Families and primary schools teach first coding steps with printed mats and cards. A tablet alone doesn't hold a six-year-old's attention. They need a table-top companion robot that talks, shows a face and lesson pictures on a touch screen, looks at the child, gestures with two arms and drives over the mat.

It must wave, raise its arms above its shoulders and bring its hands together in front. It must notice a child approaching, hear speech, and stop before a table's edge. One touch of a button must stop all movement. Children will hold its limbs while they move, and lift it by the head. It is used indoors, in dust but not water. EN 71-1 and EN IEC 62115 apply.

| Need | Target or limit |
|---|---|
| Volume | 20,000 a year |
| Height, all fitted | 370 mm at most |
| Depth, arms hanging | 185 mm at most |
| Mass | 3 kg at most |
| Picture width | 140 mm at least |
| Head turn / nod, each way | 35° / 15° at least |
| Driving speed | 0.15 m/s at least |
| Mat edge to cross | 1.5 mm |
| Slope without falling over, any heading | 8° |
| Card or flag in each hand | 30 g |
| Run time | 3 h at 9 W average |
| Full charge, USB-C 5 V 3 A | 6 h at most |
| Charging plug's body | 13 x 7 mm |
| Lift by the head | 45 N |
| Pull on each hand | 70 N |
| Gaps at moving joints | under 5 mm at all times |
| Works cost | 200 euros |

## Design

**1. What a child does to it**

I budget 2.5 kg: head 0.72, neck 0.10, arms 2 x 0.24, body 1.13, wheels 2 x 0.025. The 45 N lift is then 1.8 times the weight, and it runs from the head down to the base.

The 70 N pull acts on a hand 111 mm from the shoulder's lift axis. Across the arm that is 70 x 0.111 = 7.8 N m, which no small drive can hold. So the joints slip, the arm turns into line with the pull, and the links carry tension. Every arm and head drive needs a slipping clutch. Pan, tilt, pitch and lift also get hard stops, so that a slipped joint can't wind up its cable.

**2. The screen goes in the head**

A 7-inch panel shows 155 mm of picture, but its module is 165 x 100 mm. In the belly it would fill the whole front from floor to shoulder openings, 100 mm, where the drives and boards must go. In the head it also serves as the face. The head becomes 232 mm wide and 155 mm high, and the robot about 346 mm high with ears.

**3. Two driven wheels and two balls**

Two 50 mm wheels on a 114 mm track turn the robot on the spot. A ball 53 mm before the axle carries its forward lean. A second rigid ball behind would lift the tyres at a mat's edge, so the rear one is sprung: 2.5 mm x 0.93 N/mm = 2.3 N. When the front ball climbs 1.5 mm, the rear one must yield 1.5 x 56/53 = 1.6 mm, and it has 2 mm.

Six reflex sensors look down for the table's edge. The front one is 15 mm ahead of its ball, which at 0.2 m/s leaves 75 ms to stop.

**4. Four joints in each arm**

Pitch, lift and elbow would do for waving. But the lift axes are 218 mm apart and lift only opens outward, so the hands could never meet. A vertical swing axis, 51 mm from the middle, comes first. The lift joint keeps the arm at least 11° outward, so the fist's tip lies 79 mm out from the swing axis and 110 mm ahead of it. At 55° of swing the tip is 51 + 79 cos 55° - 110 sin 55° = 6 mm from the middle, and the fists touch.

**5. One servo case for twelve drives**

Drives sized joint by joint would save some grams but need several units, pockets and spares. The cost aim decides for one bought bus servo case, 32 x 20 x 24 mm, in two gear ratios. Joints have 0.2 N m rated and 0.6 at stall; wheels 0.1 and 0.3.

| Axis | Needs | Working |
|---|---|---|
| Tilt | 0.14 N m | 0.72 kg x 9.81 x 59 mm x sin 20°, mass over the axis |
| Lift, pitch | 0.12 N m | (0.145 kg x 55 mm + 0.03 kg x 151 mm) x 9.81 |
| Elbow | 0.04 N m | (0.08 kg x 20 mm + 0.03 kg x 99 mm) x 9.81 |
| Wheel, 8° slope | 0.04 N m | 2.5 kg x 9.81 x sin 8° x 25 mm / 2 |
| Pan, swing | friction and inertia | vertical axes |

The screen pulls the head's mass forward, so I estimate 0.19 N m for tilt. That is close to the rating.

**6. No servo shaft carries a long lever alone**

A 10 N push at the crown, 190 mm above the neck joint, is 1.9 N m. On the pan servo's 5 mm keyed end that would be a 380 N couple. A 6805 ball bearing takes it instead, and a horn under the turntable traps the inner ring and floats on the servo.

At the shoulder a two-part fork runs in two acetal bushes 16 mm apart. The lift servo at stall holds 5.4 N at the hand, 141 mm outside the outer bush: 5.4 x 141 / 16 = 48 N on the inner bush, about 1 MPa. Lift, elbow and tilt are each held on both sides, by the keyed output and by an idler stub in a bush.

Two 2 mm steel brackets carry the head. Glass-filled nylon of equal stiffness would be about 6.5 mm thick on each side of the servo, in a neck 66 mm wide.

**7. Skin and skeleton are separate**

Base, lower frame and upper frame carry the load, so the body shells can be 2.4 mm PC-ABS and come off for service. The frames are PA6-GF30 for stiffness. Arm shells are 1.8 mm and carry their own loads, because a frame inside them would leave no room for the servos.

**8. Fingers**

The neck cover curves about the tilt axis, which keeps its gap to the nodding head at an estimated 4 mm or less. Linings close the shoulder openings toward the balls. At least two places escape this. The elbow's cuff closes on the upper arm. And under the chin, a neck 15 mm shorter would leave about 14 mm with the head level, but an estimated 1.5 mm with it turned and nodded. The neck is long enough for 1.5 + 15 = 16.5 mm there, since the toy standard asks 12 mm of a hinge gap wider than 5 mm.

A slipped tilt joint must keep those 12 mm too. Two ribs inside the face's lower edge meet the neck cover's rim at about 22° of nod, and leaning back the head brackets meet the turntable at about 26°. Either way an estimated 15 mm or more stays open.

**9. Power and the stop**

Three 18650 cells in parallel give 3.6 V x 9 Ah = 32 Wh against 27 Wh needed. Twelve stalled servos draw 12 x 1.1 = 13.2 A, so the pack has 20 A protection. The pack stands low behind the axle. Its door has two captive screws, as the toy standard asks. The power key releases a latch that drops the servo supply whatever the controller does.

**10. Cables through moving joints**

Servos on a shared bus need only three cores across an arm joint. They enter each shoulder through its hollow upper trunnion and leave the fork between rounded lips of 3.4 mm radius. The head's harness passes through the neck bearing.

**Making**

- Shells, frames, base, hubs: injection moulded. Thermoforming would give skins without the bosses, ribs and servo seats. Walls get about 1° of draft and ribs 0.6°; screw wells are cored along the pull.
- Arm shells: left and right differ, so each has its own cavity. Fork halves and shoulder covers serve both sides.
- Bushes, ball cups and plunger: moulded acetal.
- Tyres: TPE moulded over the hubs.
- Ears and power key: pressed silicone.
- Head brackets and heat spreader: stamped and bent. Tilt cap: sintered.
- Pads and touch foils: die-cut.
- Lenses and light guides: moulded PC. Circuit boards: etched and reflowed. Rear ball's spring: coiled stainless wire.
- Bought: servos, screen, computer module, aerial, camera, battery, speaker, presence sensor, neck bearing, balls, screws, washers, inserts.

**Assembly and service**

1. Base: inserts, balls, edge sensors, port board, wheel drives, clamp, body board.
2. On the bench: neck bearing, turntable and horn into the upper frame.
3. Lower frame: swing and pan servos, lower shoulder covers, finished arms, upper covers, upper frame. Screw it to the base from below; fit the neck cover.
4. Front and rear body shells, their leads plugged first.
5. Face group with tilt servo onto the turntable; head shell; ears.
6. Battery and door.

An arm is changed with the head, neck cover, body shells and upper frame off. The battery needs only its door.

**Check against the brief**

- Volume: served by hard tooling; capacity to be confirmed.
- Height: met, about 346 mm. Depth: met, 166 mm.
- Mass: met on the 2.5 kg budget; to be weighed.
- Picture: met, 155 mm.
- Turn: met, 40° against 35°.
- Nod: not shown. The range is 20° against 15°, but tilt has little torque in reserve, an estimated 0.19 of 0.2 N m. The head's mass and its centre have to be measured; if the torque is too high, mass must move rearward.
- Speed: met, 460°/s x 25 mm = 0.2 m/s.
- Mat edge: to be tested. The rear ball's travel is enough, 1.6 of 2 mm, but the 12 mm front ball must also roll up the edge. That takes a push of 0.88 times its load, to be worked out against the tyres' grip.
- Slope: to be tested. I estimate 9.7° before it falls, but on a slanting heading it settles on its skirt from about 5° and stops driving well. The balls' places or the rear spring must change to keep the skirt up, and the fall be worked out again with head and arms at their worst.
- 30 g in each hand: to be tested. The torque suffices, 0.12 of 0.2 N m with the card's middle 40 mm beyond the fist's tip, but a closed fist would hold nothing. So a slot 8 mm deep runs across each fist's tip, clear of the board inside, and three staggered ribs in it bend a card by its own thickness. A 0.4 mm card, gripped 5 mm deep over a 10 mm span, presses on the middle rib with 48 x 2500 N/mm² x 0.027 mm⁴ x 0.4 mm / (10 mm)³ = 1.3 N. Friction then holds about 2 x 1.3 x 0.3 = 0.8 N, against 0.3 N for 30 g. That is for a straight pull. Held out level, the same weight twists the card with 0.3 N x 40 mm = 12 N mm, and the outer ribs' friction resists with only about 2 x 0.2 N x 5 mm = 2 N mm. The slot's floor must take the rest, so a heavy card or flag may tip. Unless a sum shows that the floor can, the slot needs a sprung clip. A round stick doesn't fit, so the flags in the box get a flat PET foot, 0.4 mm thick, which isn't in the model yet. The grip on both has to be tested, also held out level.
- Run time: met with a new battery, 32/9 = 3.6 h.
- Charge: to be tested, about 5 h at 2 A.
- Plug: to be tested. The opening, 13.5 x 7.5 mm with 3 mm corners, leaves only 0.25 mm on each side, and stops a plug with corners sharper than about 2 mm. The opening's corners must come down to 0.8 mm.
- 45 N lift and 70 N pull: to be tested.
- Moving gaps: missed, at least under the chin and at the elbow. The chin's gap stays above 12 mm, but the brief asks for less than 5. The elbow can press with 0.6 N m / 25 mm = 24 N. I can't accept that on a child's finger, clutch or not. Before release the elbow's shells must be cut back, and the elbow needs a hard stop, so that even a slipped joint leaves 12 mm open. Round the elbow's 19 mm barrel that takes 2 x arcsin(6 / 19) = 37° between the shells at each end of the bend, where 3° and 4° are left. How cuff and upper arm share the cut without baring the servo and the screws, and where the stop goes, has to be worked out; the model has neither. Pinch, slope and pull tests must then confirm the change, and the buyer must agree to such gaps, at chin and elbow, in place of the 5 mm.
- Waving, arms above the shoulders, hands together: met by the joints' ranges. The elbow bends 80°, pitch reaches 200° from hanging, where 180° is straight up, and the fists touch at 55° of swing.
- Table edge, stop button, held limbs, talking, hearing, noticing a child, dust and EN IEC 62115: to be tested. There are no brakes, so head and raised arms may sink after a stop; if the gears don't hold them, the servos need a brake.
- EN 71-1: missed as drawn, because the elbow can crush a finger; to be tested once that is changed.
- Cost: not costed. Bought parts, mouldings and assembly have to be priced against the 200 euros. One servo case, a single ball bearing and shared fork and shoulder parts serve it.

design.py (build123d, millimetres) builds the pieces and their assembly, and ends with product, the parts list, where each made piece names the folder of its shop programs. Its other words: bodies: what moves as one, the first standing still; joins: how the copies of a body hold; joints: a tree, each at 0 in the pose drawn; stops: copies that meet at the end of a range; rolls: how it runs on the floor; springs: their two ends; cables: drawn only; order: each copy with the way it comes from, and how far; show: about six seconds of the product at work; set: formed after fitting; along: threaded on before the wire is fixed; yearly: how many are made in a year; spec: the ratings, loads, sizes and flows of such a product; drives: what moves each axis; tools: tool points with their payload. Part 1 of 3:

FILE: design.py
"""Kebbi Air, a table-top coding companion for children: twelve bus servos under moulded shells."""

import math
from bisect import bisect
from functools import cache
from itertools import accumulate

from build123d import *


# ---- Axes and pose
WHEEL_D, TRACK, AXLE_Z = 50, 114, 25
SWING_X, SHOULDER_Z, LIFT_X, UPPER_ARM, FOREARM = 51, 123, 109, 52, 60
TILT_Y, TILT_Z = -22, 200
PITCH, LIFT, ELBOW = 112, 44, 72
HANG = 14  # a hanging arm stands off the plumb by this, to clear the skirt

# ---- Moulding
WALL, ARM_WALL, RIB = 2.4, 1.8, 1.2
DRAFT, RIB_DRAFT, SHUT_DRAFT = 1, 0.6, 3
LIP = 2  # height of the lap joint between two large shells
LEAD_IN = 0.4  # at the mouth of sockets, pockets and recesses

# ---- Screws: pilot, boss, recess for the boss, clearance hole, well for the head, floor under the head, grip
SMALL = dict(pilot=1.75, boss=4.8, recess=4.95, clear=2.5, well=5.0, floor=1.6, grip=4.9)  # tapping screw 2.2 x 6.5
LARGE = dict(pilot=2.3, boss=6.2, recess=6.8, clear=3.3, well=6.6, floor=2.4, grip=7.1)  # tapping screw 2.9 x 9.5, and x 13 through the body shells' lugs
PILOTED = LARGE | {"recess": 6.35}  # its boss also locates the mating piece
SPIGOT = 0.8  # a boss enters its mating well by this
M25_CLEAR, M25_WELL = 2.9, 5.4

# ---- Bus servo, output along z, tail toward -x
SERVO_NOSE, SERVO_TAIL, SERVO_SIDE, SERVO_FACE, SERVO_CORNER = 10, 22, 10, 12, 7
OUTPUT_D, OUTPUT_SHOULDER, OUTPUT_END, IDLER_D = 8, 13, 18, 6
OUTPUT_KEYS = (3, 2.5)  # a cross of keys, one bar the wider: four flanks bear 0.6 N m with 5 MPa
SERVO_HOLE_X, SERVO_HOLE_Y, SERVO_THREAD = 17, 5.5, 6
SOCKET_Y, SOCKET_DEEP = 4.5, 3
HUB_D, HUB_FLOOR = 12, 1.8  # a boss keyed on an output, and its floor under the centre screw
SEAT_PLAY = 0.05
POCKET_RIB = 5  # ribs round a servo stop this far from the parting, so that cables pass

# ---- Bushes: bore, outside, length, flange
IDLER_BUSH = (6.25, 9, 3, 11.6)
SWING_BUSH = (12.35, 15, 4, 18)
FLANGE, END_PLAY, PRESS = 0.7, 0.3, 0.08  # every flange is trapped between its seat and the part that turns
CRUSH_RIB, CRUSH, SEAT_ROOM = 1.2, 0.25, 0.2  # moulded seats grip by ribs: their diameter, the interference at their tips, a steel ring's play between them
BEARING_CRUSH = 0.06  # the thin rings of the neck bearing are only centred by their ribs, and held by screws
JOURNAL_D, PITCH_BUSH_D, PITCH_BUSH_X, PITCH_BUSH_L, PITCH_BUSH_SLIT, JOURNAL_PLAY = 20, 23, 25.6, 5, 5.2, 0.2

# ---- Hard stops, beyond the driven ranges: a child can slip the servos' clutches, but can't wind up a cable
PAN_STOP, PAN_PEG_R, PAN_PEG_D = 43, 24, 5
TILT_STOP_X, TILT_STOP_TIP = 9, 7  # two ribs of the bezel meet the neck cover's rim at 22° of nod; leaning back, the head brackets meet the turntable at 26°
LIFT_STOP, HEEL_RIBS, HEEL, HEEL_TOP = 118, (-6, 0, 6), (-10.2, 11), 21  # the upper arm's heel meets the fork's throat at this angle from plumb
STOP_R, STOP_LUG, STOP_BLOCK = 13.8, (5.6, 3.2), (8.6, 1.8)  # the fork's lug meets the shoulder's block flank on flank: their widths at root and tip

# ---- Shoulder: x outward from the swing axis
BALL_R, BALL_HALF, TRUNNION, TRUNNION_BORE = 32, 19, 5, 8.6  # two halves that meet at the ball's equator
PITCH_SERVO_X, NOSE_PLAY = -3, 0.2  # the servo's nose floats, so that two bushes carry the arm
INNER_RIB, GUARD_RIB, OUTER_RIB = (10, 12), (19, 20.2), (23.9, 25.1)  # the inner bush's seat, and the walls of the cable's chamber, which take the arm's pull and push
BALL_COLLAR = 25.4  # round the pitch bush
BALL_SCREWS = [(-21, 9.5), (14.2, -19), (14.2, 19)]

# ---- Fork: x outward from the lift axis
FORK_R, FORK_BASE, FORK_BASE_R, FORK_THROAT, FORK_GAP = 23.5, -23.5, 13.5, -17.2, 15.6
FORK_END = SWING_X + PITCH_SERVO_X + OUTPUT_SHOULDER - LIFT_X
FORK_NECK, FORK_CLAMP, CLAMP_SLIT = 8.7, 6.3, 0.2  # radius in the cable's chamber; half the height of the clamp on the servo's output, and its slit
FORK_SCREWS = [(FORK_END + 6.3, y) for y in (-6.5, 6.5)]
CORE_D, CORE_BEND = 1.1, 3.4  # the cable's cores leave the fork between two lips of this radius

# ---- Arm links: x along the link, y to its front, z outward. Rows: x, y0, y1, z0, z1, fullness below, fullness above
UPPER_ROWS = tuple((x, -y, y, -z, z, n, n) for x, y, z, n in (
    (-16.5, 14, 3, 5), (-14, 14.6, 8.8, 5.5), (-9, 15, 13.9, 6), (0, 15, 16.5, 6), (10, 15, 16.8, 6), (18, 15.2, 17.6, 5),
    (27, 19.5, 21, 3), (38, 23, 24.6, 2.3), (52, 24.5, 26, 2.1), (62, 22.8, 24, 2), (73, 15.5, 16.5, 2)))
FIST_ROWS = ((-3, -26, 22, -25, 26, 2.2, 2.6), (10, -27.5, 23, -27, 29, 2.2, 2.7), (24, -27.5, 23, -30, 30, 2.2, 2.7), (36, -27, 21, -28, 30, 2.2, 2.7),
             (47, -25, 16, -22, 27, 2.2, 2.6), (56, -19, 8, -13, 18, 2.1, 2.3), (FOREARM, -10, -1, -4, 6, 2, 2))
BARREL_R, BARREL_HALF, CHEEK_R, JOINT_GAP = 19, 16, 19.3, 0.5
CUFF = (-88, 52)  # the forearm's shell spans these angles about the elbow
CROTCH = (136, 269)  # and the upper arm's these
ARM_SEAM = 18.6  # a groove round the upper arm
ARM_SCREWS = [(27, -9), (27, 9)]
FIST_SCREWS = [(19, -19), (38, 12)]
FIST_BOARD, FIST_BOARD_AT, FIST_BOARD_HOLES = (26, 26, 1.6), (37, -6, 8), [(-2, -9.5), (-2, 9.5)]
FIST_FOIL, FIST_FOIL_AT = (14, 11, 0.1), (31.5, -6, 26.3)  # touch electrode under the back of the hand
FIST_SLOT, FIST_GRIP, FIST_GRIP_SPAN = 51.6, -5.5, 10  # a card's slot across the fist's tip: its floor, and the ribs that bend the card, one between two
LENS_D, LENS_AT, LENS_WAY, LENS_CURVE = 21, (39.2, -9.6, -26.5), (0.36, -0.26, -0.9), 26
LENS_FLANGE, LENS_DEEP = 25, 7
CABLE_SLOT, ELBOW_HOLE = 3.6, 160  # the cable's ways, and where it enters the barrel

# ---- Body. Rows: height, half width, depth to the front and to the rear, fullness
TORSO_ROWS = tuple((z, -w, w, -front, rear, n, n) for z, w, front, rear, n in (
    (3, 74, 74, 77, 2.6), (6, 83, 76.5, 81, 2.6), (12, 91, 78, 84, 2.6), (22, 96, 78.5, 86, 2.6), (35, 98, 79, 87, 2.6), (52, 97, 77, 86, 2.6),
    (74, 94, 69, 81, 2.5), (90, 90.5, 59, 75, 2.5), (104, 86.5, 49, 69, 2.5), (120, 85, 43, 63, 2.4), (136, 84, 40, 57, 2.4),
    (144, 79.5, 39, 53, 2.4), (150, 71, 36.5, 49, 2.4), (155, 58, 27, 45, 2.3), (157.5, 44, 17, 39, 2.2), (160, 31, 10, 31, 2)))
NECK_R, NECK_GAP = 33, 1.3
SLOT_X, SLOT_TOP, SLOT_LOW, SLOT_SIDE_LOW, SLOT_BACK = 35.5, 136.3, 103, 107.5, 18  # the shoulders' openings
SENSOR_Z, SENSOR_D, DISH_R, DISH_AT = 121, 11, 60, (138, -99.5)  # the presence sensor, and the sphere that forms its dish
RING_Z, RING_D, RING_BORE, RING_Y, RING_SLOPE = 80, 16, 11.5, -65.6, 32
RING_STUD, RING_STUD_HOLE, RING_STUD_HEAD, RING_STUD_R = 1.4, 1.6, (2.6, 0.7), 6.9  # four studs of the ring are staked over the chest board
CHEST_BOARD, CHEST_BOARD_AT, CHEST_POSTS = (22, 62, 1.6), (101, -30), [(0, 97), (0, 108)]
BELLY_FOIL, BELLY_Z, BELLY_Y = (36, 24, 0.1), 35, -75  # touch electrode
SHELL_SCREWS = [(80, 24, -26), (76, 88, -13)]  # across, height, and the rear face of its lug
LUG = 2.2
SPEAKER_D, SPEAKER_RIM, SPEAKER_Z, SPEAKER_Y, SPEAKER_EAR, SPEAKER_BOX = 40, 2.5, 78, 66, 26.5, 20
PORT_Z, KEY_X, KEY_D, KEY_Y = 27, 16, 7, 83.2
USB_OPENING = (13.5, 7.5)  # USB-C: room for the plug's body

# ---- Base and frames, heights from the floor
BASE_Z, BASE_PLAN, BASE_GAP = 3, (75, 74, 78), 0.5
BASE_TOP = BASE_Z + WALL
WHEEL_SERVO_X, TYRE_WIDE, RIM_D = 30, 12, 44
WHEEL_BUSH_X = WHEEL_SERVO_X + OUTPUT_END
CASTERS, CASTER_BALL, CASTER_EAR = [(0, -53), (0, 56)], 12, 12
KEEL_RIB, KEEL_TOP, KEEL_Y = 1.4, 15, -31  # two ribs carry the front ball and the base's nose back to the battery's bay, and one across ties them to the frame's legs
CASTER_SEAT = CASTER_BALL + 0.05  # the robot leans on the front ball; the rear one is sprung, so that nothing rocks and the tyres keep their grip over a mat's edge
CASTER_BORE, CASTER_RISE, CASTER_DROP, PLUNGER_D, PLUNGER_FLOOR = CASTER_BALL + 0.45, 2, 0.47, 15, 1.5
SPRING_WIRE, SPRING_D, SPRING_COILS, SPRING_FREE, SPRING_FITTED = 0.6, 8, 3, 9.5, 7  # 2.3 N as fitted, 4.2 N at the top
CASTER_TOWER = PLUNGER_FLOOR + SPRING_FITTED
# Six eyes look down: 15 mm before the front ball, 16 behind the rear one, and before and behind each tyre, in line with its tread. Each: x, y, and its board's angle
EDGE_SENSORS = [(0, -68, 0), (59, -42, 55), (-59, -42, 125), (0, 72, 0), (58, 48, -56), (-58, 48, -124)]
EDGE_BOARD, EDGE_HOLE, EDGE_WINDOW, EDGE_Z = (28, 11, 1.6), 11, 7.6, 10.6
BATTERY, BATTERY_Y, BAY_TOP, DOOR, DOOR_SCREW, DOOR_SEAT = (69, 19.5, 56), 27.5, 64.5, (93, 28), 42, 7.2  # three 18650 cells, one above the other, and their protection board
DOOR_BOLT, DOOR_WAIST, DOOR_WASHER = 10, (1.8, 5.5), (1.72, 4.8, 0.5)  # a captive M2.5 screw: its length, its waist, and the washer that grips the waist behind the thread and keeps it in the door (EN IEC 62115)
INSERT, INSERT_Z, INSERT_BOSS = (3.5, 4), 11.2, 7.5
DOOR_WELL = SMALL | {"well": M25_WELL, "clear": M25_CLEAR}
BAY_WINDOW = (24, 12)  # the pack's plug comes down through it
CLAMP_Z, CLAMP_FOOT, CLAMP_SCREWS = 37, 22, [(0, 5), (40, -28), (-40, -28)]
BODY_BOARD, BODY_BOARD_AT, BODY_BOARD_HOLES = (92, 72, 1.6), (0, -23, 45), [(x, y) for x in (-38, 38) for y in (-16, 30)]
PORT_BOARD, PORT_BOARD_AT, PORT_BOARD_HOLES = (54, 30, 1.6), (0, 66.5, 23.8), [(-22, -8), (22, -8)]
LEGS, LEG_FOOT = [(-53, -33), (53, -33), (-53, 33), (53, 33)], 8.4
DECK_Z = SHOULDER_Z - BALL_HALF - OUTPUT_END + SERVO_FACE
DECK_TOP = DECK_Z + WALL
TOP_LEGS, TOP_FOOT = [(x, y) for x in (-19, 19) for y in (-24, 29)], 110
TOP_Z, TOP_THICK = SHOULDER_Z + BALL_HALF + FLANGE + END_PLAY, 3
BEARING = (25, 37, 7)  # 6805
BEARING_Z = TOP_Z + TOP_THICK - BEARING[2]
BEARING_SCREW_R, BEARING_SCREW_ANGLES, BEARING_WASHER = 21, (20, 160, 270), (2.7, 8, 0.8)  # three washers hold the outer ring down
PAN_SERVO_Z = DECK_TOP + SERVO_FACE

# ---- Neck
TABLE_Z, TABLE_R, NECK_LOW, NECK_TOP, NECK_SCREWS, NECK_FOOT = 149, 27, 147, 189.7, [(21.5, -6), (-21.5, -6)], 173
HORN_SCREWS, HORN_RIM, HORN_FLOAT = [(9, 0), (-9, 0)], 27.9, 0.5  # the horn grips the bearing's inner ring from below, and floats on the servo's output
PEDESTAL = (-17, 20)
# Scoop and hood curve about the tilt axis, so that the gap to the nodding head stays under 5 mm
SCOOP_R, SCOOP_END_R, SCOOP_HALF = 24.8, 16.2, 30.8
HOOD_FROM, HOOD_TOP, NECK_WALL = -1, 227, 2
BRACKET_PLAY, BRACKET_CORNER = 0.06, 3
BRACKET, BRACKET_EYE, BRACKET_FOOT, BRACKET_SPAN, BRACKET_HOLES, BRACKET_PIN = 2, 8, 17, (19, 47), [(11, 25), (11, 41)], (11, 33)
CAP_SOCKET, CAP_FLOOR, CAP_HOLE = 3.2, 1.6, 2.7  # the cap's screw draws the drive bracket against the output's shoulder

# ---- Head: origin in the middle of the face, y up, z rearward. Rows: depth, half width, bottom, top, fullness below and above
FACE_Y, FACE_Z = -51, 259
HEAD_ROWS = tuple((z, -w, w, low, top, below, above) for z, w, low, top, below, above in (
    (0, 113.5, -74, 73, 2.65, 2.55), (6, 115, -78.5, 73.5, 2.75, 2.55), (14, 116, -81, 73.8, 2.8, 2.55), (31, 113.5, -79.5, 72, 2.8, 2.5), (51, 106, -75, 67.5, 2.7, 2.45),
    (71, 92, -66, 58.5, 2.5, 2.3), (89, 71, -52, 45, 2.3, 2.2), (102, 45, -34, 27, 2.1, 2.1), (109, 12, -12, 4, 2, 2)))
FACE_THICK, FACE_PIN_X, FACE_PIN_D = 3, 103, 2  # two pins locate the lens on the bezel
HEAD_SEAM, CHIN_TOP, CHIN_SCREWS, CHIN_TAB = 14, -60, [(62, -55.3), (-62, -55.3)], 7.5
CHIN_REAR = -9.5  # the chin ends beside the neck
NECK_OPENING, NECK_WAIST = (-42.5, 36.8), (-8, 3.5)  # its ends, and where its sides are straight
SCREEN, DISPLAY, LEDGE = (155, 87), (165, 100, 3.5), 1.5  # 7-inch panel: lit area and module, whose rim lies on a ledge of the bezel
BAR_X, BAR = 90.5, (3, 44)
CAMERA_Y, CAMERA, CAMERA_D = 60, (8.5, 8.5, 5.5), 5
LIGHT_BOARD, LIGHT_BOARD_X, LIGHT_BOARD_Z, LIGHT_HOLE = (18, 68, 1.6), 94, 7, 30
CARRIER_Z, CARRIER, CARRIER_SCREWS = 8, (84, -50, 52), [(x, y) for x in (-87, 87) for y in (-40, 40)]
FOOT_Z, HEAD_POSTS, HEAD_POST_Z = 16.5, [(x, y) for x in (-72, 72) for y in (-30, 34)], 26
MAIN_BOARD, MAIN_BOARD_AT, MAIN_BOARD_HOLES = (96, 56, 1.6), (0, 21, 24), [(x, y) for x in (-44, 44) for y in (-16, 16)]
MODULE, THERMAL_PAD = (40, 40, 2.8), (36, 36, 2)
SPREADER, SPREADER_FIN, SPREADER_HOLES = (124, 44, 1.5), 12, [(x, y) for x in (-56, 56) for y in (-11, 11)]
SPREADER_Z = MAIN_BOARD_AT[2] + MAIN_BOARD[2] + MODULE[2] + THERMAL_PAD[2] - 0.3
MIC_BOARD, MIC_Y, MIC_Z, MIC_PITCH = (62, 16, 1), 65.3, 28, 9.5
MIC_GASKET, MIC_DUCT = (54, 7.5, 5), 2.5  # foam, before the crown squeezes it by a third
EAR_ROWS = ((-6, -26, 26, -8, 8, 2.2, 2.2), (0, -24, 24, -8, 8, 2.2, 2.2), (9, -19.5, 19.5, -7, 7, 2.1, 2.1), (17, -13.5, 13.5, -5.2, 5.2, 2, 2), (22, -8, 8, -3.4, 3.4, 2, 2), (24.5, -2.5, 2.5, -1.2, 1.2, 2, 2))
EAR_AT, EAR_WAY, EAR_SEAT = (58.3, 63.2, 42), (0.286, 0.919, 0.271), 127
EAR_DISH_R, EAR_DISH_AT = 70, (0, 8, -74.7)  # the hollow in its front
EAR_STEM, EAR_BARB, EAR_POINT = (9, 5), (12, 6.4), (5, 3)  # the push-in foot is oval, so that the ear can't turn
EAR_NECK, EAR_FOOT = 3.6, 10.5

# ---- Supply
PACK_VOLTS, LOGIC_VOLTS, STALL_AMPS, FIST_AMPS, HEAD_AMPS, MODULE_WATTS = 3.6, 3.8, 1.1, 0.05, 1.9, 3

# ---- Plugs, on their boards
BODY_PLUGS = {"battery": (0, 29), "head": (-22.5, 31), "neck": (25.5, 31), "left arm": (22, -9), "right arm": (6, -9), "shoulders": (37, -6), "wheels": (25, -31), "port": (-42, 11),
              "speaker": (42, 19), "chest": (-12.5, -31.5), "front edge": (2, -31.5), "rear edge": (-27, -31.5)}
MAIN_PLUGS = {"harness": (0, -24.5), "screen": (36, -23.3), "camera": (12.5, 23.5), "microphones": (-12, 24.5), "right light": (44.5, 0), "left light": (-44.5, 0), "aerial": (-26, -24.5)}
PORT_PLUG, MIC_PLUG, BELLY_PAD, FIST_PAD = (-13.5, 2), (-9.5, 4.6), (8, -7), (-10.5, 0)
CHEST_PLUG, EDGE_PLUG, FIST_PLUG, LIGHT_PLUG, SPEAKER_WIRE = -11.5, 5.4, 9.5, 3, 14


# ======== Features that many pieces share
UP = (Align.CENTER, Align.CENTER, Align.MIN)
CENTRE = [(0, 0)]


def lean(high, draft=DRAFT):
    return abs(high) * math.tan(math.radians(draft))


def polar(r, angle, about=(0, 0)):
    return about[0] + r * math.cos(math.radians(angle)), about[1] + r * math.sin(math.radians(angle))


def both(points):
    """The points and their mirror images across x = 0."""
    return [(s * x, *rest) for x, *rest in points for s in (1, -1)]


def pegs(points, d, root, tip, draft=DRAFT, mode=Mode.ADD):
    """Round features along z: d across at the tip, drafted toward the root."""
    radii = (d / 2 + lean(root - tip, draft), d / 2)[:: 1 if root < tip else -1]
    with Locations(*[(x, y, min(root, tip)) for x, y in points]):
        Cone(*radii, abs(tip - root), align=UP, mode=mode) if draft else Cylinder(d / 2, abs(tip - root), align=UP, mode=mode)


def bores(points, d, mouth, end, draft=0):
    pegs(points, d, mouth, end, draft, Mode.SUBTRACT)


def blocks(boxes, root, tip, r=0, draft=DRAFT, mode=Mode.ADD):
    """Walls, ribs and pads along z: (x0, x1, y0, y1) at the tip, drafted toward the root."""
    made = []
    for x0, x1, y0, y1 in boxes:
        with BuildPart() as block:
            for z, more in ((root, lean(root - tip, draft)), (tip, 0)):
                with BuildSketch(Plane(((x0 + x1) / 2, (y0 + y1) / 2, z))):
                    size = abs(x1 - x0) + 2 * more, abs(y1 - y0) + 2 * more
                    RectangleRounded(*size, r + more) if r else Rectangle(*size)
            loft(ruled=True)
        made.append(block.part)
    add(made, mode=mode)


def pockets(boxes, mouth, end, r=0, draft=DRAFT):
    blocks(boxes, mouth, end, r, draft, Mode.SUBTRACT)


def ribs_x(spans, root, tip, thick=RIB):
    blocks([(x0, x1, y - thick / 2, y + thick / 2) for x0, x1, y in spans], root, tip, draft=RIB_DRAFT)


def ribs_y(spans, root, tip, thick=RIB):
    blocks([(x - thick / 2, x + thick / 2, y0, y1) for x, y0, y1 in spans], root, tip, draft=RIB_DRAFT)


def drafted(plan, root, tip, draft=DRAFT):
    """The plan, at its size on the root, narrowing toward the tip."""
    face = Pos(0, 0, root) * plan.face()
    return Solid.extrude_taper(face if face.normal_at().Z * (tip - root) > 0 else -face, (0, 0, tip - root), draft)


def rod(start, way, d, length):
    return Solid.make_cylinder(d / 2, length, Plane(start, z_dir=way))


def keys(play):
    """The servo output's section."""
    with BuildSketch() as plan:
        Rectangle(2 * OUTPUT_D, OUTPUT_KEYS[0] + play)
        Rectangle(OUTPUT_KEYS[1] + play, 2 * OUTPUT_D)
        Circle((OUTPUT_D + play) / 2, mode=Mode.INTERSECT)
    return plan.sketch


def key_room(mouth, end):
    """A socket for the output, with a lead-in; drafted, so that it closes on the output's tip."""
    way, deep = math.copysign(1, end - mouth), OUTPUT_END - OUTPUT_SHOULDER
    levels = ((0, 2 * LEAD_IN), (LEAD_IN, 2 * lean(deep - LEAD_IN, RIB_DRAFT)), (abs(end - mouth), 2 * math.copysign(lean(deep - abs(end - mouth), RIB_DRAFT), deep - abs(end - mouth))))
    return Solid.make_loft([Pos(0, 0, mouth + way * z) * keys(play).wire() for z, play in levels], ruled=True)


def keyed_socket(mouth, end):
    add(key_room(mouth, end), mode=Mode.SUBTRACT)


def seat_pockets(boxes, tip, floor):
    """For a servo or the screen: cut into ribs that end at tip, with a lead-in there."""
    way = math.copysign(1, floor - tip)
    pockets(boxes, tip - way, floor, draft=RIB_DRAFT)
    pockets(boxes, tip - way * 0.1, tip + way * 2 * LEAD_IN, draft=30)


def crush_ribs(points, circle, root, tip, count):
    pegs([polar(circle / 2, 360 * (k + 0.5) / count, at) for at in points for k in range(count)], CRUSH_RIB, root, tip, 0)


def ribbed_seats(points, d, mouth, end, count=6, room=-0.02, crush=CRUSH):
    """For a bush or bearing of diameter d; the ribs begin behind the mouth."""
    bores(points, d + room, mouth, end)
    crush_ribs(points, d - crush + CRUSH_RIB, end, mouth + math.copysign(0.5, end - mouth), count)


def bosses(points, screw, root, tip):
    pegs(points, screw["boss"], root, tip, RIB_DRAFT)


def pilots(points, screw, tip, floor):
    """Cored toward the wall's level, as deep as a pin of that size stands; true to size halfway down the screw's grip."""
    deep = min(abs(floor - tip), 8.5 * screw["pilot"])
    bores(points, screw["pilot"] - 2 * lean(deep - screw["grip"] / 2, RIB_DRAFT), tip, tip + math.copysign(deep, floor - tip), RIB_DRAFT)


def well_tubes(points, screw, root, tip):
    pegs(points, screw["well"] + 3, root, tip, RIB_DRAFT)


def wells(points, screw, mouth, tip, spigot=SPIGOT):
    """Each well's bore, its screw hole, and the recess that takes the mating boss."""
    way = math.copysign(1, mouth - tip)
    bores(points, screw["well"], mouth, tip + way * (spigot + screw["floor"]), RIB_DRAFT)
    bores(points, screw["clear"], mouth, tip - way)
    if spigot:
        bores(points, screw["recess"], tip - way, tip + way * spigot)
        bores(points, screw["recess"], tip, tip + way * 0.3, 45)


# ======== Sculpted skins
def arch(x, y0, y1, base, top, n, slope):
    """Half a section across x: y0 to y1 wide on base, up to top. n: 2 an ellipse, 6 nearly square. It leans in by slope, the draft."""
    y, half, high = (y0 + y1) / 2, (y1 - y0) / 2, top - base
    inward = min(slope * abs(high), 0.5 * half)
    turns = [k * math.pi / 400 for k in range(401)]
    rise = [math.sin(t) ** (2 / n) if 0 < k < 400 else 0 for k, t in enumerate(turns)]
    fine = [(y + (half - inward * r) * math.copysign(abs(math.cos(t)) ** (2 / n), math.cos(t)), base + high * r) for t, r in zip(turns, rise)]
    run = [0, *accumulate(map(math.dist, fine, fine[1:]))]
    spots = [(bisect(run, s := run[-1] * k / 12) - 1, s) for k in range(1, 12)]
    between = [[a + (b - a) * (s - run[i]) / (run[i + 1] - run[i]) for a, b in zip(fine[i], fine[i + 1])] for i, s in spots]
    points = [Vector(x, *point) for point in (fine[0], *between, fine[-1])]
    ways = [Vector(0, -inward, way * high).normalized() * (run[-1] / 12) for way in (1, -1)]
    return Edge.make_spline(points, ways, parameters=list(range(13)), scale=False)


def even(rows, count):
    """Rows at even steps, on curves that pass through the given ones and never overshoot them."""
    steps = [math.hypot(b[0] - a[0], max(abs(v - u) for u, v in zip(a[1:5], b[1:5]))) for a, b in zip(rows, rows[1:])]
    rates = [[(v - u) / h for u, v in zip(a, b)] for a, b, h in zip(rows, rows[1:], steps)]
    slopes = [rates[0], *([2 * p * q / (p + q) if p * q > 0 else 0 for p, q in zip(a, b)] for a, b in zip(rates, rates[1:])), rates[-1]]
    out = []
    for i in range(count):
        s, k = i * sum(steps) / (count - 1), 0
        while k < len(steps) - 1 and s > steps[k]:
            s, k = s - steps[k], k + 1
        t, h = s / steps[k], steps[k]
        out.append([(1 + 2 * t) * (1 - t) ** 2 * a + t * (1 - t) ** 2 * h * p + t * t * (3 - 2 * t) * b + t * t * (t - 1) * h * q
                    for a, b, p, q in zip(rows[k], rows[k + 1], slopes[k], slopes[k + 1])])
    return out


def inset(rows, wall):
    """The rows of the room inside a wall of that thickness, each with the steepness of its sides."""
    out = []
    for k, row in enumerate(rows):
        a, b = rows[max(k - 1, 0)], rows[min(k + 1, len(rows) - 1)]
        flare = [(b[i] - a[i]) / (b[0] - a[0]) * (-1) ** i for i in range(1, 5)]
        mean = sum(flare) / 4
        shift = wall * (1 if k == 0 else -1 if k == len(rows) - 1 else mean / math.hypot(1, mean))
        sides = [row[i] - (-1) ** i * (wall * math.hypot(1, f) - f * shift) for i, f in zip(range(1, 5), flare)]
        out.append((row[0] + shift, *sides, *row[5:], min(math.hypot(1, max(map(abs, flare[:2]))), 4)))
    return out


@cache
def skin(rows, wall=0, side=0, count=18):
    """A smooth solid along x through the rows, or the room inside its wall. side 1 or -1: only the half above or below z = 0, and a little past it."""
    sections = []
    for x, y0, y1, z0, z1, below, above, steep in inset(even(rows, count), wall):
        if side:
            base = -side * (1 + wall / 4)
            top, n = (z1, above) if side > 0 else (z0, below)
            sections.append(Wire([arch(x, y0, y1, base, top, n, lean(steep, 1.5)), Edge.make_line((x, y0, base), (x, y1, base))]))
        else:
            sections.append(Wire([arch(x, y0, y1, (z0 + z1) / 2, top, n, 0) for top, n in ((z1, above), (z0, below))]))
    return Solid.make_loft(sections)


def half_shell(outer, room, side=1):
    add(outer)
    add(room, mode=Mode.SUBTRACT)
    split(bisect_by=Plane.XY, keep=Keep.TOP if side > 0 else Keep.BOTTOM)


def mirrored(piece, plane=Plane.XZ):
    with BuildPart() as other:
        add(piece)
        mirror(about=plane, mode=Mode.REPLACE)
    return other.part


# ======== Arms; all pieces are drawn for the right arm
def bush(bore, outside, length, flange):
    with BuildPart() as piece:
        pegs(CENTRE, flange, -FLANGE, 0, 0)
        pegs(CENTRE, outside + PRESS, 0, length, 0)
        bores(CENTRE, bore, -FLANGE, length)
        chamfer(piece.faces().sort_by(Axis.Z)[-1].edges() + piece.faces().sort_by(Axis.Z)[0].inner_wires()[0].edges(), 0.3)
    return piece.part


def make_idler_bush():
    return bush(*IDLER_BUSH)


def make_flanged_bush():
    return bush(*SWING_BUSH)


def make_pitch_bush():
    """Slit, so that it passes the fork's stop lug."""
    with BuildPart() as ring:
        pegs(CENTRE, PITCH_BUSH_D, 0, PITCH_BUSH_L, 0)
        bores(CENTRE, JOURNAL_D + JOURNAL_PLAY, 0, PITCH_BUSH_L)
        chamfer(ring.edges().filter_by(GeomType.CIRCLE).group_by(SortBy.RADIUS)[0], 0.3)
        pockets([(0, PITCH_BUSH_D, -PITCH_BUSH_SLIT / 2, PITCH_BUSH_SLIT / 2)], PITCH_BUSH_L, 0)
    return ring.part


def stop_tooth(x0, x1, root, tip, widths):
    with BuildPart() as tooth:
        for z, wide, more in zip((root, tip), widths, (lean(root - tip, RIB_DRAFT), 0)):
            with BuildSketch(Plane(((x0 + x1) / 2, 0, z))):
                Rectangle(x1 - x0 + 2 * more, wide)
        loft(ruled=True)
    return tooth.part


@cache
def ball(wall, side):
    """Half of the shoulder's flattened ball, or the room inside it."""
    r, top, past = BALL_R - wall, side * (BALL_HALF - wall), -side * (1 + wall / 4)
    with BuildPart() as half:
        with BuildSketch(Plane.XZ.rotated((0, 0, 90))):
            with BuildLine():
                TangentArc((BALL_R - BALL_HALF - 1, top), (r, past), tangent=(1, 0))
                Polyline((r, past), (0, past), (0, top), (BALL_R - BALL_HALF - 1, top))
            make_face()
        revolve(axis=Axis.Z)
    return half.part


def ball_collar(side):
    with BuildPart() as collar:
        add(rod((OUTER_RIB[0], 0, 0), (1, 0, 0), BALL_COLLAR, 10))
        blocks([(0, PITCH_BUSH_X + PITCH_BUSH_L - 0.5, -BALL_R, BALL_R)], 0, side * BALL_HALF, mode=Mode.INTERSECT)
    return collar.part


def shoulder_cover(side):
    root, tip, top = side * BALL_HALF, side * POCKET_RIB, side * (BALL_HALF + TRUNNION)
    x0, x1 = PITCH_SERVO_X - SERVO_FACE, PITCH_SERVO_X + SERVO_FACE
    (_, rear_y), _, (_, across) = BALL_SCREWS
    with BuildPart() as cradle:
        ribs_y([(x, -BALL_R, BALL_R) for x in (x0 + 3, x1 - 3)], root, tip)
        ribs_x([(-BALL_R, x0 + 3, -5), (-BALL_R, x0 + 3, rear_y), (x1 - 3, INNER_RIB[1], 11.5)], root, tip)
        seat_pockets([(x0 - SEAT_PLAY, x1 + SEAT_PLAY, -SERVO_NOSE - SEAT_PLAY, SERVO_TAIL + SEAT_PLAY)], tip, side * (SERVO_SIDE + SEAT_PLAY))
        pockets([(x1 - 5, x1 - 1, -SERVO_NOSE - NOSE_PLAY, SERVO_NOSE)], 0, side * (SERVO_SIDE + NOSE_PLAY), draft=RIB_DRAFT)
    with BuildPart() as inside:  # the ribs of the two bushes and the screws make one box; the cable passes behind it
        blocks([(*INNER_RIB, -across - RIB / 2, across + RIB / 2), (*GUARD_RIB, -across - RIB / 2, across + RIB / 2), (*OUTER_RIB, -BALL_R, BALL_R)], root, 0, draft=RIB_DRAFT)
        blocks([(INNER_RIB[0] + 1, GUARD_RIB[0] + 0.5, s * (across - (3 if side > 0 else 0.5)), s * (across + 0.5)) for s in (1, -1)], root, 0, draft=RIB_DRAFT)
        if side > 0:
            well_tubes(BALL_SCREWS, PILOTED, root, 0)
        else:
            bosses(BALL_SCREWS, PILOTED, root, SPIGOT)
            add(stop_tooth(INNER_RIB[0] + 1, GUARD_RIB[0] + 0.5, ARM_WALL - BALL_HALF, -JOURNAL_D / 2 - 0.4, STOP_BLOCK))
        add(cradle.part)
        add([rod((INNER_RIB[0] - 0.5, 0, 0), (1, 0, 0), SWING_BUSH[1] + PRESS + 0.02, 3), rod((GUARD_RIB[0] - 1, 0, 0), (1, 0, 0), 2 * FORK_NECK + 0.4, 8)], mode=Mode.SUBTRACT)
        add(ball(ARM_WALL / 2, side), mode=Mode.INTERSECT)
    with BuildPart() as cover:
        half_shell([ball(0, side), ball_collar(side)], ball(ARM_WALL, side), side)
        add(rod((OUTER_RIB[0], 0, 0), (1, 0, 0), PITCH_BUSH_D, 10), mode=Mode.SUBTRACT)
        add(inside.part)
        pegs(CENTRE, HUB_D, root, top, RIB_DRAFT)
        chamfer(cover.faces().sort_by(Axis.Z)[-1 if side > 0 else 0].edges(), LEAD_IN)
        if side > 0:
            bores(CENTRE, TRUNNION_BORE, tip, top, RIB_DRAFT)
            wells(BALL_SCREWS, PILOTED, top, 0)
        else:
            add(stop_tooth(INNER_RIB[1] + 0.6, GUARD_RIB[0] - 0.6, root, root + 5, (STOP_BLOCK[0] - 2.6, 1)), mode=Mode.SUBTRACT)  # cored from below
            keyed_socket(top, root)
            bores(CENTRE, M25_CLEAR, top, tip)
            pilots(BALL_SCREWS, PILOTED, SPIGOT, -9)
    return cover.part


def make_upper_shoulder_cover():
    return shoulder_cover(1)


def make_lower_shoulder_cover():
    return shoulder_cover(-1)


def on_fork(x):
    """A place along the pitch axis, from the shoulder's x to the fork's."""
    return SWING_X + x - LIFT_X


FORK_BLOCK, FORK_TUBE = FORK_END + SWING_BUSH[2] + 0.2, on_fork(GUARD_RIB[0] - 0.2)  # the clamp lies between the inner journal and the hollow neck
FORK_WINDOW = (on_fork(GUARD_RIB[1] + 0.1), on_fork(OUTER_RIB[0] - 0.1), 2.6, JOURNAL_D)  # the cable leaves the neck here
FORK_JOURNAL, FORK_COLLAR = on_fork(OUTER_RIB[1] + 0.3), on_fork(PITCH_BUSH_X + PITCH_BUSH_L + 0.2)
LIP_Z = CORE_BEND + CORE_D / 2
LIP_Y = math.sqrt((FORK_NECK - CORE_BEND) ** 2 - LIP_Z ** 2)


@cache
def fork(wall, side):
    """Half of the turned form that the fork is cut from: journal, collar and ball; with wall, the room inside it."""
    r, ball_r, base = JOURNAL_D / 2, FORK_R - wall, (FORK_BASE + wall, FORK_BASE_R - wall / 3)
    if wall:
        bore = FORK_NECK - wall
        neck = [(FORK_TUBE + wall - 0.6, 0), (FORK_TUBE + wall - 0.4, bore), (FORK_COLLAR - 0.5, bore), (base[0] - 0.2, bore + 1.4)]
    else:
        neck = [(FORK_TUBE - 0.2, 0), (FORK_TUBE, FORK_NECK), (FORK_JOURNAL, FORK_NECK), (FORK_JOURNAL + 0.2, r), (FORK_COLLAR, r), (FORK_COLLAR + 0.2, r + 1.3), (FORK_BASE - 0.2, r + 1.3)]
    with BuildPart() as half:
        with BuildSketch():
            with BuildLine():
                Polyline((ball_r, 0), *neck, base)
                TangentArc((0, ball_r), base, tangent=(-1, 0))
                CenterArc((0, 0), ball_r, 0, 90)
            make_face()
        revolve(axis=Axis.X, revolution_arc=180 * side)
    return half.part


def fork_slot(side, more=0):
    with BuildPart() as slot:
        blocks([(FORK_THROAT - more, 40, -40, 40)], -side, side * FORK_GAP, draft=SHUT_DRAFT)
    return slot.part


def cheek_boss(side, drives, wall_z):
    """The hollow of a cheek's boss: keyed and screwed on the servo's output, or round for the idler's bush."""
    if drives:
        keyed_socket(side * OUTPUT_SHOULDER, side * OUTPUT_END)
        bores(CENTRE, M25_CLEAR, side * OUTPUT_SHOULDER, side * wall_z)
        bores(CENTRE, M25_WELL, side * (wall_z + 5), side * (OUTPUT_END + HUB_FLOOR), DRAFT)
    else:
        ribbed_seats(CENTRE, IDLER_BUSH[1] + PRESS, side * OUTPUT_SHOULDER, side * (OUTPUT_SHOULDER + IDLER_BUSH[2]))
        bores(CENTRE, IDLER_BUSH[1] - 0.8, side * OUTPUT_SHOULDER, side * wall_z, DRAFT)


def cable_lip(side):
    """Half of the mouth that holds the cable's cores, and rolls them off onto the neck."""
    x0, x1, y, _ = FORK_WINDOW
    root, crest = (y, LIP_Z - math.sqrt(CORE_BEND ** 2 - (LIP_Y - y) ** 2)), polar(FORK_NECK, math.degrees(math.atan2(LIP_Z, LIP_Y)))
    top = polar(FORK_NECK, math.degrees(math.acos((y - 0.2) / FORK_NECK)))
    with BuildPart() as lip:
        with BuildSketch(Plane.YZ.offset(x0 - 0.2)):
            with BuildLine():
                ThreePointArc(root, (LIP_Y + CORE_BEND, LIP_Z), crest)
                RadiusArc(crest, top, -FORK_NECK)
                Line(top, root)
            make_face()
        extrude(amount=x1 - x0 + 0.4, dir=(1, 0, 0))
    return lip.part if side > 0 else mirrored(lip.part, Plane.XY)


def fork_half(side):
    """side 1: keyed on the lift servo's output, with the screw heads; side -1: on the idler, with two tongues that locate the halves."""
    bore = FORK_NECK - ARM_WALL
    with BuildPart() as journal:
        add(rod((FORK_END, 0, 0), (1, 0, 0), SWING_BUSH[0] - JOURNAL_PLAY, FORK_BLOCK + 0.1 - FORK_END))
        chamfer(journal.faces().sort_by(Axis.X)[0].edges(), LEAD_IN)
        blocks([(FORK_END + 0.15, 0, -FORK_R, FORK_R)], 0, side * FORK_CLAMP, mode=Mode.INTERSECT)
    with BuildPart() as end:
        add(rod((FORK_END, 0, 0), (1, 0, 0), JOURNAL_D - 0.2, JOURNAL_D))
        blocks([(FORK_BLOCK + 0.1, FORK_TUBE - 0.1, -FORK_R, FORK_R)], 0, side * FORK_CLAMP, mode=Mode.INTERSECT)
        if side > 0:
            pockets([(FORK_END, FORK_TUBE + 0.5, s * 4.2, s * JOURNAL_D) for s in (1, -1)], 2 * FORK_CLAMP, SMALL["floor"])
            add(stop_tooth(FORK_BLOCK + 0.2, FORK_TUBE - 0.2, FORK_CLAMP, STOP_R, STOP_LUG))
            blocks([(FORK_TUBE - 1, FORK_TUBE + 0.5, -2.4, 2.4)], FORK_CLAMP - 1, FORK_NECK - 0.4)  # ties the lug to the neck
        add(journal.part)
    with BuildPart() as inside:
        blocks([(FORK_THROAT - 2.2, FORK_THROAT + 1, -FORK_R, FORK_R)], side * FORK_R, 0)
        blocks([(FORK_THROAT, -HUB_D / 2 + 1, y - RIB / 2, y + RIB / 2) for y in (-2.5, 2.5)], side * FORK_R, side * (FORK_GAP + 0.5))
        add(fork(ARM_WALL / 2, side), mode=Mode.INTERSECT)
    with BuildPart() as half:
        add(fork(0, side))
        add(fork(ARM_WALL, side), mode=Mode.SUBTRACT)
        pockets([FORK_WINDOW], -side, side * JOURNAL_D / 2, draft=0)
        add([inside.part, end.part, cable_lip(side)])
        add(fork_slot(side), mode=Mode.SUBTRACT)
        pegs(CENTRE, HUB_D, side * (FORK_R - 1.6), side * OUTPUT_SHOULDER)
        cheek_boss(side, side > 0, FORK_R - 2.3)
        add(Plane((FORK_END, 0, 0), (0, 0, 1), (1, 0, 0)) * key_room(0, OUTPUT_END - OUTPUT_SHOULDER + 0.3), mode=Mode.SUBTRACT)
        pockets([(FORK_END - 1, FORK_TUBE - 0.3, -JOURNAL_D, JOURNAL_D)], -side, side * CLAMP_SLIT / 2)
        pockets([(FORK_THROAT - 3, FORK_THROAT + 1, -7, 7)], -side, side * CABLE_SLOT / 2)
        if side > 0:
            pockets([(FORK_JOURNAL + 0.25, FORK_COLLAR - 0.75, -bore - 1.35, bore + 1.35)], -1, 1.4)
            bores(FORK_SCREWS, SMALL["clear"], 0, FORK_CLAMP)
        else:
            blocks([(FORK_JOURNAL + 0.3, FORK_COLLAR - 0.8, s * (bore + 0.05), s * (bore + 1.3)) for s in (1, -1)], 0, 1.2)
            pilots(FORK_SCREWS, SMALL, 0, -FORK_CLAMP)
    return half.part


def make_drive_fork():
    return fork_half(1)


def make_idler_fork():
    return fork_half(-1)


def wedge(angles, wall, side, about=(0, 0)):
    """The room between two planes through the elbow's axis, less a wall."""
    middle, half = sum(angles) / 2, (angles[1] - angles[0]) / 2
    apex = polar(wall / math.sin(math.radians(half)), middle, about)
    with BuildSketch() as plan:
        Polygon(apex, *[polar(130, a, apex) for a in (angles[0], middle, angles[1])], align=None)
    return drafted(plan.sketch, -3 * side, 40 * side)


@cache
def upper_arm(wall, side):
    with BuildPart() as keep:
        add(wedge(CROTCH, wall, side, (UPPER_ARM, 0)))
        pegs([(UPPER_ARM, 0)], 2 * CHEEK_R - wall / 2 - 0.8, -3 * side, 40 * side)
    with BuildPart() as half:
        add(skin(UPPER_ROWS, wall, side))
        add(keep.part, mode=Mode.INTERSECT)
    return half.part


def elbow_slot(side, more=0):
    with BuildPart() as slot:
        pegs([(UPPER_ARM, 0)], 2 * (BARREL_R + JOINT_GAP + more), -2 * side, side * (BARREL_HALF + JOINT_GAP), SHUT_DRAFT)
    return slot.part


NOSE_SLOT = (-20, -5.5, -CABLE_SLOT / 2, CABLE_SLOT / 2)  # the cable enters the upper arm here


def heel(y):
    """One rib of the heel: it meets the fork's drafted throat flat."""
    x, z = polar(1, 90 - LIFT_STOP)
    with BuildPart() as rib:
        ribs_x([(*HEEL, y)], SERVO_SIDE, HEEL_TOP, ARM_WALL)
        split(bisect_by=Plane(Vector(x, 0, z) * (FORK_THROAT - lean(FORK_GAP - abs(y) - 1, SHUT_DRAFT)), z_dir=(x, 0, z)))
        split(bisect_by=Plane((HEEL[0] + 4, 0, HEEL_TOP), z_dir=(1, 0, 3.5)), keep=Keep.BOTTOM)
        add(skin(UPPER_ROWS, ARM_WALL / 2, 1), mode=Mode.SUBTRACT)
    return rib.part


def upper_arm_shell(side):
    """side 1: the outer half, keyed on the elbow servo's output; side -1: the inner half, on its idler."""
    root, tip, elbow = side * 27, side * POCKET_RIB, [(UPPER_ARM, 0)]
    with BuildPart() as inside:
        ribs_x([(-20, ARM_SCREWS[0][0] - 1.2, y) for _, y in ARM_SCREWS], root, tip)
        ribs_y([(x, s * ARM_SCREWS[1][1], s * 25) for x in (9, 18) for s in (1, -1)], root, tip)
        seat_pockets([(SERVO_CORNER - SERVO_NOSE, SERVO_TAIL + SEAT_PLAY, -SERVO_FACE - SEAT_PLAY, SERVO_FACE + SEAT_PLAY)], tip, side * (SERVO_SIDE + SEAT_PLAY))
        add(rod((SERVO_CORNER - SERVO_NOSE, -SERVO_FACE, side * (SERVO_SIDE - SERVO_CORNER)), (0, 1, 0), 2 * (SERVO_CORNER + SEAT_PLAY), 2 * SERVO_FACE), mode=Mode.SUBTRACT)  # cradles the servo's nose
        ribs_x([(UPPER_ARM - 18, UPPER_ARM - HUB_D / 2 + 1, y) for y in (-2.5, 2.5)], root, side * (BARREL_HALF + 1))
        well_tubes(ARM_SCREWS, SMALL, root, 0) if side > 0 else bosses(ARM_SCREWS, SMALL, root, SPIGOT)
        add(skin(UPPER_ROWS, ARM_WALL / 2, side), mode=Mode.INTERSECT)
    with BuildPart() as seam:
        blocks([(ARM_SEAM - 0.2, ARM_SEAM + 0.2, -30, 30)], root, -side, draft=RIB_DRAFT)
        add(skin(UPPER_ROWS, 0.35, side), mode=Mode.SUBTRACT)
    with BuildPart() as shell:
        half_shell(upper_arm(0, side), upper_arm(ARM_WALL, side), side)
        add(inside.part)
        add([elbow_slot(side), seam.part], mode=Mode.SUBTRACT)
        pegs(elbow, HUB_D, side * 24.6, side * OUTPUT_SHOULDER)
        with Locations(*elbow):
            cheek_boss(side, side > 0, 23.8)
        add(rod((0, -FORK_R, 0), (0, 1, 0), SWING_BUSH[0], 2 * FORK_R), mode=Mode.SUBTRACT)  # bears on the fork's bosses when the arm is pulled or meets its stop
        if side > 0:
            add([heel(y) for y in HEEL_RIBS])
            wells(ARM_SCREWS, SMALL, root, 0)
        else:
            pilots(ARM_SCREWS, SMALL, SPIGOT, -16)
            pockets([NOSE_SLOT], root, 1)
    return shell.part


@cache
def make_right_outer_upper_arm():
    return upper_arm_shell(1)


@cache
def make_right_inner_upper_arm():
    return upper_arm_shell(-1)


def make_left_outer_upper_arm():
    return mirrored(make_right_outer_upper_arm())


def make_left_inner_upper_arm():
    return mirrored(make_right_inner_upper_arm())


@cache
def forearm(wall, side):
    """The mitten, cut back to its cuff and round the upper arm's cheek, and the barrel that holds the elbow servo."""
    with BuildPart() as keep:
        add(wedge(CUFF, wall, side))
        bores(CENTRE, 2 * (CHEEK_R + JOINT_GAP + wall), side * 41, side * (BARREL_HALF - wall), DRAFT)
    with BuildPart() as barrel:
        pegs(CENTRE, 2 * (BARREL_R - wall) - 0.6, -side * (1 + wall / 4), side * (BARREL_HALF - wall))
    with BuildPart() as half:
        add(skin(FIST_ROWS, wall, side))
        add(keep.part, mode=Mode.INTERSECT)
        add(barrel.part)
    return half.part


LENS_PLANE = Plane(LENS_AT, z_dir=LENS_WAY)
FIST_POSTS = [(FIST_BOARD_AT[0] + x, FIST_BOARD_AT[1] + y) for x, y in FIST_BOARD_HOLES]


def lens_seat():
    """A flat land for the lens's flange, inside the palm."""
    land = Plane(LENS_PLANE.from_local_coords((0, 0, -LENS_DEEP)), z_dir=LENS_WAY)
    with BuildPart() as seat:
        pegs([tuple(land.origin)[:2]], LENS_FLANGE, -31, -10)
        split(bisect_by=land)
    return seat.part


def forearm_shell(side):
    """side 1: the outer half, with the light board and the screw heads; side -1: the palm, with the lens."""
    root, tip = side * 31, side * (SERVO_FACE - 4)
    with BuildPart() as inside:
        ribs_y([(12, -30, 30), (0, 8, 30), (0, -30, -8)], root, tip)
        ribs_x([(a, b, y) for a, b in ((-25, -8), (12, SERVO_TAIL + 1.6)) for y in (-3, 3)], root, tip)
        seat_pockets([(-SERVO_NOSE - SEAT_PLAY, SERVO_TAIL + SEAT_PLAY, -SERVO_SIDE - SEAT_PLAY, SERVO_SIDE + SEAT_PLAY)], tip, side * (SERVO_FACE + SEAT_PLAY))
        ribs_y([(FIST_SLOT, -30, 30)], root, 0)
        ribs_x([(FIST_SLOT, FOREARM + 2, FIST_GRIP + y) for y in ((0,) if side > 0 else (-FIST_GRIP_SPAN / 2, FIST_GRIP_SPAN / 2))], root, 0)
        if side > 0:
            well_tubes(FIST_SCREWS, SMALL, root, 0)
            bosses(FIST_POSTS, SMALL, root, FIST_BOARD_AT[2])
            blocks([around(FIST_FOIL, FIST_FOIL_AT, 0.3)], root, FIST_FOIL_AT[2], PAD_CORNER)
        else:
            add(lens_seat())
            bosses(FIST_SCREWS, SMALL, root, SPIGOT)
        add(forearm(ARM_WALL / 2, side), mode=Mode.INTERSECT)
    with BuildPart() as shell:
        half_shell(forearm(0, side), forearm(ARM_WALL, side), side)
        pockets([(FIST_SLOT + 0.2, FOREARM + 5, -30, 30)], -side, side * 0.6)
        add(inside.part)
        pockets([(FOREARM - 2, FOREARM + 5, -30, 30)], -side * 0.2, side * 0.8, draft=45)  # the slot's lead-in
        bores(CENTRE, HUB_D + 0.8, side * (BARREL_HALF + 1), side * SERVO_FACE)
        add(rod((0, 0, 0), (*polar(1, ELBOW_HOLE), 0), 2 * CABLE_SLOT - 2, BARREL_R + 1).cut(rod((0, 0, -9), (0, 0, 1), 30, 18)), mode=Mode.SUBTRACT)
        if side > 0:
            wells(FIST_SCREWS, SMALL, root, 0)
            pilots(FIST_POSTS, SMALL, FIST_BOARD_AT[2], 21)
        else:
            pilots(FIST_SCREWS, SMALL, SPIGOT, -19)
            add(LENS_PLANE * rod((0, 0, -LENS_DEEP - 1), (0, 0, 1), LENS_D + 0.1, 12), mode=Mode.SUBTRACT)
    return shell.part


@cache
def make_right_outer_forearm():
    return forearm_shell(1)


@cache
def make_right_inner_forearm():
    return forearm_shell(-1)


def make_left_outer_forearm():
    return mirrored(make_right_outer_forearm())


def make_left_inner_forearm():
    return mirrored(make_right_inner_forearm())


def make_fist_lens():
    with BuildPart() as lens:
        pegs(CENTRE, LENS_FLANGE, -LENS_DEEP - 1.2, -LENS_DEEP)
        pegs(CENTRE, LENS_D - 0.1, -LENS_DEEP, 1, RIB_DRAFT)
        with Locations((0, 0, -LENS_CURVE)):
            Sphere(LENS_CURVE, rotation=(0, 90, 0), mode=Mode.INTERSECT)
        with BuildPart(mode=Mode.SUBTRACT):
            pegs(CENTRE, LENS_D - 3.4, -LENS_DEEP - 2, 0)
            with Locations((0, 0, -LENS_CURVE)):
                Sphere(LENS_CURVE - ARM_WALL, rotation=(0, 90, 0), mode=Mode.INTERSECT)
    return lens.part


# ======== Body shells: x across, y up, z rearward
UPRIGHT = Plane((0, 0, 0), (-1, 0, 0), (0, 1, 0))


def torso(wall, side):
    return Rot(0, 0, 90) * skin(TORSO_ROWS, wall, side, 26)


def base_plan(more=0):
    """The outline of the base, in the floor's plane."""
    half, front, rear = (v + more for v in BASE_PLAN)
    edges = [arch(0, -half, half, 0, depth, TORSO_ROWS[0][5], lean(1, 1.5)) for depth in (-front, rear)]
    return Plane((0, 0, 0), (0, 0, 1), (0, 1, 0)) * Face(Wire(edges))


def lap_ring(solid_at, outer, inner, z):
    """The band of a shell's section at z that lies between two depths of its wall."""
    with BuildSketch() as ring:
        for wall, mode in ((outer, Mode.ADD), (inner, Mode.SUBTRACT)):
            add(Pos(0, 0, -z) * solid_at(wall).intersect(Face.make_rect(600, 600, Plane.XY.offset(z))).faces()[0], mode=mode)
    return Pos(0, 0, z) * ring.sketch


def body_openings():
    """The neck's hole and the base's, as both shells have them."""
    return [rod((0, 140, 0), (0, 1, 0), 2 * (NECK_R + NECK_GAP), 30), UPRIGHT.location.inverse() * Solid.extrude(base_plan(BASE_GAP), (0, 0, 12))]

def shoulder_slot(s, lining=0):
    """Level on top, round at the chest, and rising toward the body's side; with lining, the outside of the wall round it."""
    upper, lower, draft = 11 + lining, 19 + lining, lean(55 + LIP + 1, RIB_DRAFT)
    with BuildPart() as slot:
        for z, more in ((LIP + 1, lining), (-55, lining + draft * (2 if lining else 1))):
            x, top, low, side_low = SLOT_X - more, SLOT_TOP + more, SLOT_LOW - more, SLOT_SIDE_LOW - more
            with BuildSketch(Plane.XY.offset(z)):
                with BuildLine():
                    Polyline((100, side_low), (100, top), (x + upper, top))
                    RadiusArc((x + upper, top), (x, top - upper), -upper)
                    Line((x, top - upper), (x, low + lower))
                    RadiusArc((x, low + lower), (x + lower, low), -lower)
                    TangentArc((x + lower, low), (88, side_low), tangent=(1, 0))
                    Line((88, side_low), (100, side_low))
                make_face()
        loft(ruled=True)
    return slot.part if s > 0 else mirrored(slot.part, Plane.YZ)


def slot_lining(s):
    """The slot's wall runs in to the shoulder's ball, so that no finger passes."""
    with BuildPart() as lining:
        add(shoulder_slot(s, RIB))
        blocks([(-110, 110, 90, SLOT_TOP - 5)], -60, -LIP, mode=Mode.INTERSECT)
        with BuildSketch(Plane.XY):
            Polygon(*[(s * SWING_X + r, y) for r, y in ((0, 95), (9, 95), (BALL_R + 1.3, SHOULDER_Z - 9), (BALL_R + 1.3, 140), (0, 140))], align=None)
        revolve(axis=Axis((s * SWING_X, 0, 0), (0, 1, 0)), mode=Mode.SUBTRACT)
    return lining.part


def dish(more=0):
    return Solid.make_sphere(DISH_R + more, Plane((0, *DISH_AT), z_dir=(1, 0, 0)))


RING = [(0, RING_Z)]
RING_BRIDGE = (-RING_D / 2 - 3, RING_D / 2 + 3, RING_Z - 0.9, RING_Z + 0.9)  # holds the white disc in the ring
CHEST_FACE = CHEST_BOARD_AT[1] - CHEST_BOARD[2]


def ring_slot():
    with BuildPart() as slot:
        pegs(RING, RING_D + 0.1, -80, RING_Y + 12, RIB_DRAFT)
        bores(RING, RING_BORE - 0.6, RING_Y + 12, -80, RIB_DRAFT)
        blocks([(*RING_BRIDGE[:2], RING_Z - 1.1, RING_Z + 1.1)], RING_Y + 3.6, RING_Y + 13, draft=0, mode=Mode.SUBTRACT)
    return slot.part


def make_front_shell():
    with BuildPart() as inside:
        for x, y, lug in SHELL_SCREWS:
            bosses(both([(x, y)]), LARGE, -80, lug - LUG)
        bosses(CHEST_POSTS, SMALL, -70, CHEST_FACE)
        blocks([around(BELLY_FOIL, (0, BELLY_Z), 1)], -85, BELLY_Y, 3)
        blocks([RING_BRIDGE], -70, RING_Y + 7, draft=RIB_DRAFT)
        add([slot_lining(1), slot_lining(-1)])
        add(torso(WALL / 2, -1), mode=Mode.INTERSECT)
    with BuildPart() as shell:
        half_shell(torso(0, -1), torso(WALL, -1), -1)
        extrude(lap_ring(lambda wall: torso(wall, -1), WALL / 2 + 0.05, WALL + 0.1, -0.5), LIP + 0.5, dir=(0, 0, 1))
        add(inside.part)
        add([*body_openings(), shoulder_slot(1), shoulder_slot(-1), dish(), ring_slot()], mode=Mode.SUBTRACT)
        bores([(0, SENSOR_Z)], SENSOR_D + 0.6, -50, -35, DRAFT)
        for x, y, lug in SHELL_SCREWS:
            pilots(both([(x, y)]), LARGE, lug - LUG, lug - LUG - 17)
        for post, floor in zip(CHEST_POSTS, (-51, -44)):
            pilots([post], SMALL, CHEST_FACE, floor)
    return shell.part


def hub_notch(s):
    """Room for the fork when the shoulder swings back."""
    with BuildPart() as notch:
        with BuildSketch(Plane.YZ.offset(s * 70)):
            with Locations(((SLOT_TOP + SLOT_SIDE_LOW) / 2, -2)):
                Ellipse((SLOT_TOP - SLOT_SIDE_LOW) / 2 + 0.1, SLOT_BACK + 2)
        extrude(amount=s * 30)
    return notch.part


GRILLE = [(-w, w, SPEAKER_Z + y - 1.1, SPEAKER_Z + y + 1.1) for y, w in ((-12, 10), (-6, 14), (0, 16), (6, 14), (12, 10))]
SPEAKER_SCREWS = both([(SPEAKER_EAR, SPEAKER_Z)])


def make_rear_shell():
    speaker = [(0, SPEAKER_Z)]
    with BuildPart() as inside:
        pegs(speaker, SPEAKER_D + 3, 95, SPEAKER_Y - SPEAKER_RIM + 0.2, RIB_DRAFT)
        bores(speaker, SPEAKER_D - 2.4, SPEAKER_Y - 5, 95, RIB_DRAFT)
        bores(speaker, SPEAKER_D + 0.3, SPEAKER_Y - 5, SPEAKER_Y)
        bosses(SPEAKER_SCREWS, SMALL, 95, SPEAKER_Y - SPEAKER_RIM)
        for x, y, lug in SHELL_SCREWS:
            well_tubes(both([(x, y)]), LARGE, 80, 1)
        add(torso(WALL / 2, 1), mode=Mode.INTERSECT)
        for x, y, lug in SHELL_SCREWS:
            pegs(both([(x, y)]), LARGE["well"] + 3 - 2 * lean(lug - 1, RIB_DRAFT), 1, lug, RIB_DRAFT)
    with BuildPart() as shell:
        half_shell(torso(0, 1), torso(WALL, 1))
        extrude(lap_ring(lambda wall: torso(wall, 1), WALL / 2 - 0.1, WALL + 1, -0.5), LIP + 0.7, dir=(0, 0, 1), mode=Mode.SUBTRACT)
        add(inside.part)
        add([*body_openings(), hub_notch(1), hub_notch(-1)], mode=Mode.SUBTRACT)
        for x, y, lug in SHELL_SCREWS:
            wells(both([(x, y)]), REAR_WELL, 80, lug, 0)
        pockets(GRILLE, 90, 68, 1)
        pockets([(-USB_OPENING[0] / 2, USB_OPENING[0] / 2, PORT_Z - USB_OPENING[1] / 2, PORT_Z + USB_OPENING[1] / 2)], 90, 80, 3)
        bores([(-KEY_X, PORT_Z)], KEY_D + 0.3, 90, 80, DRAFT)
        pilots(SPEAKER_SCREWS, SMALL, SPEAKER_Y - SPEAKER_RIM, 75)
    return shell.part
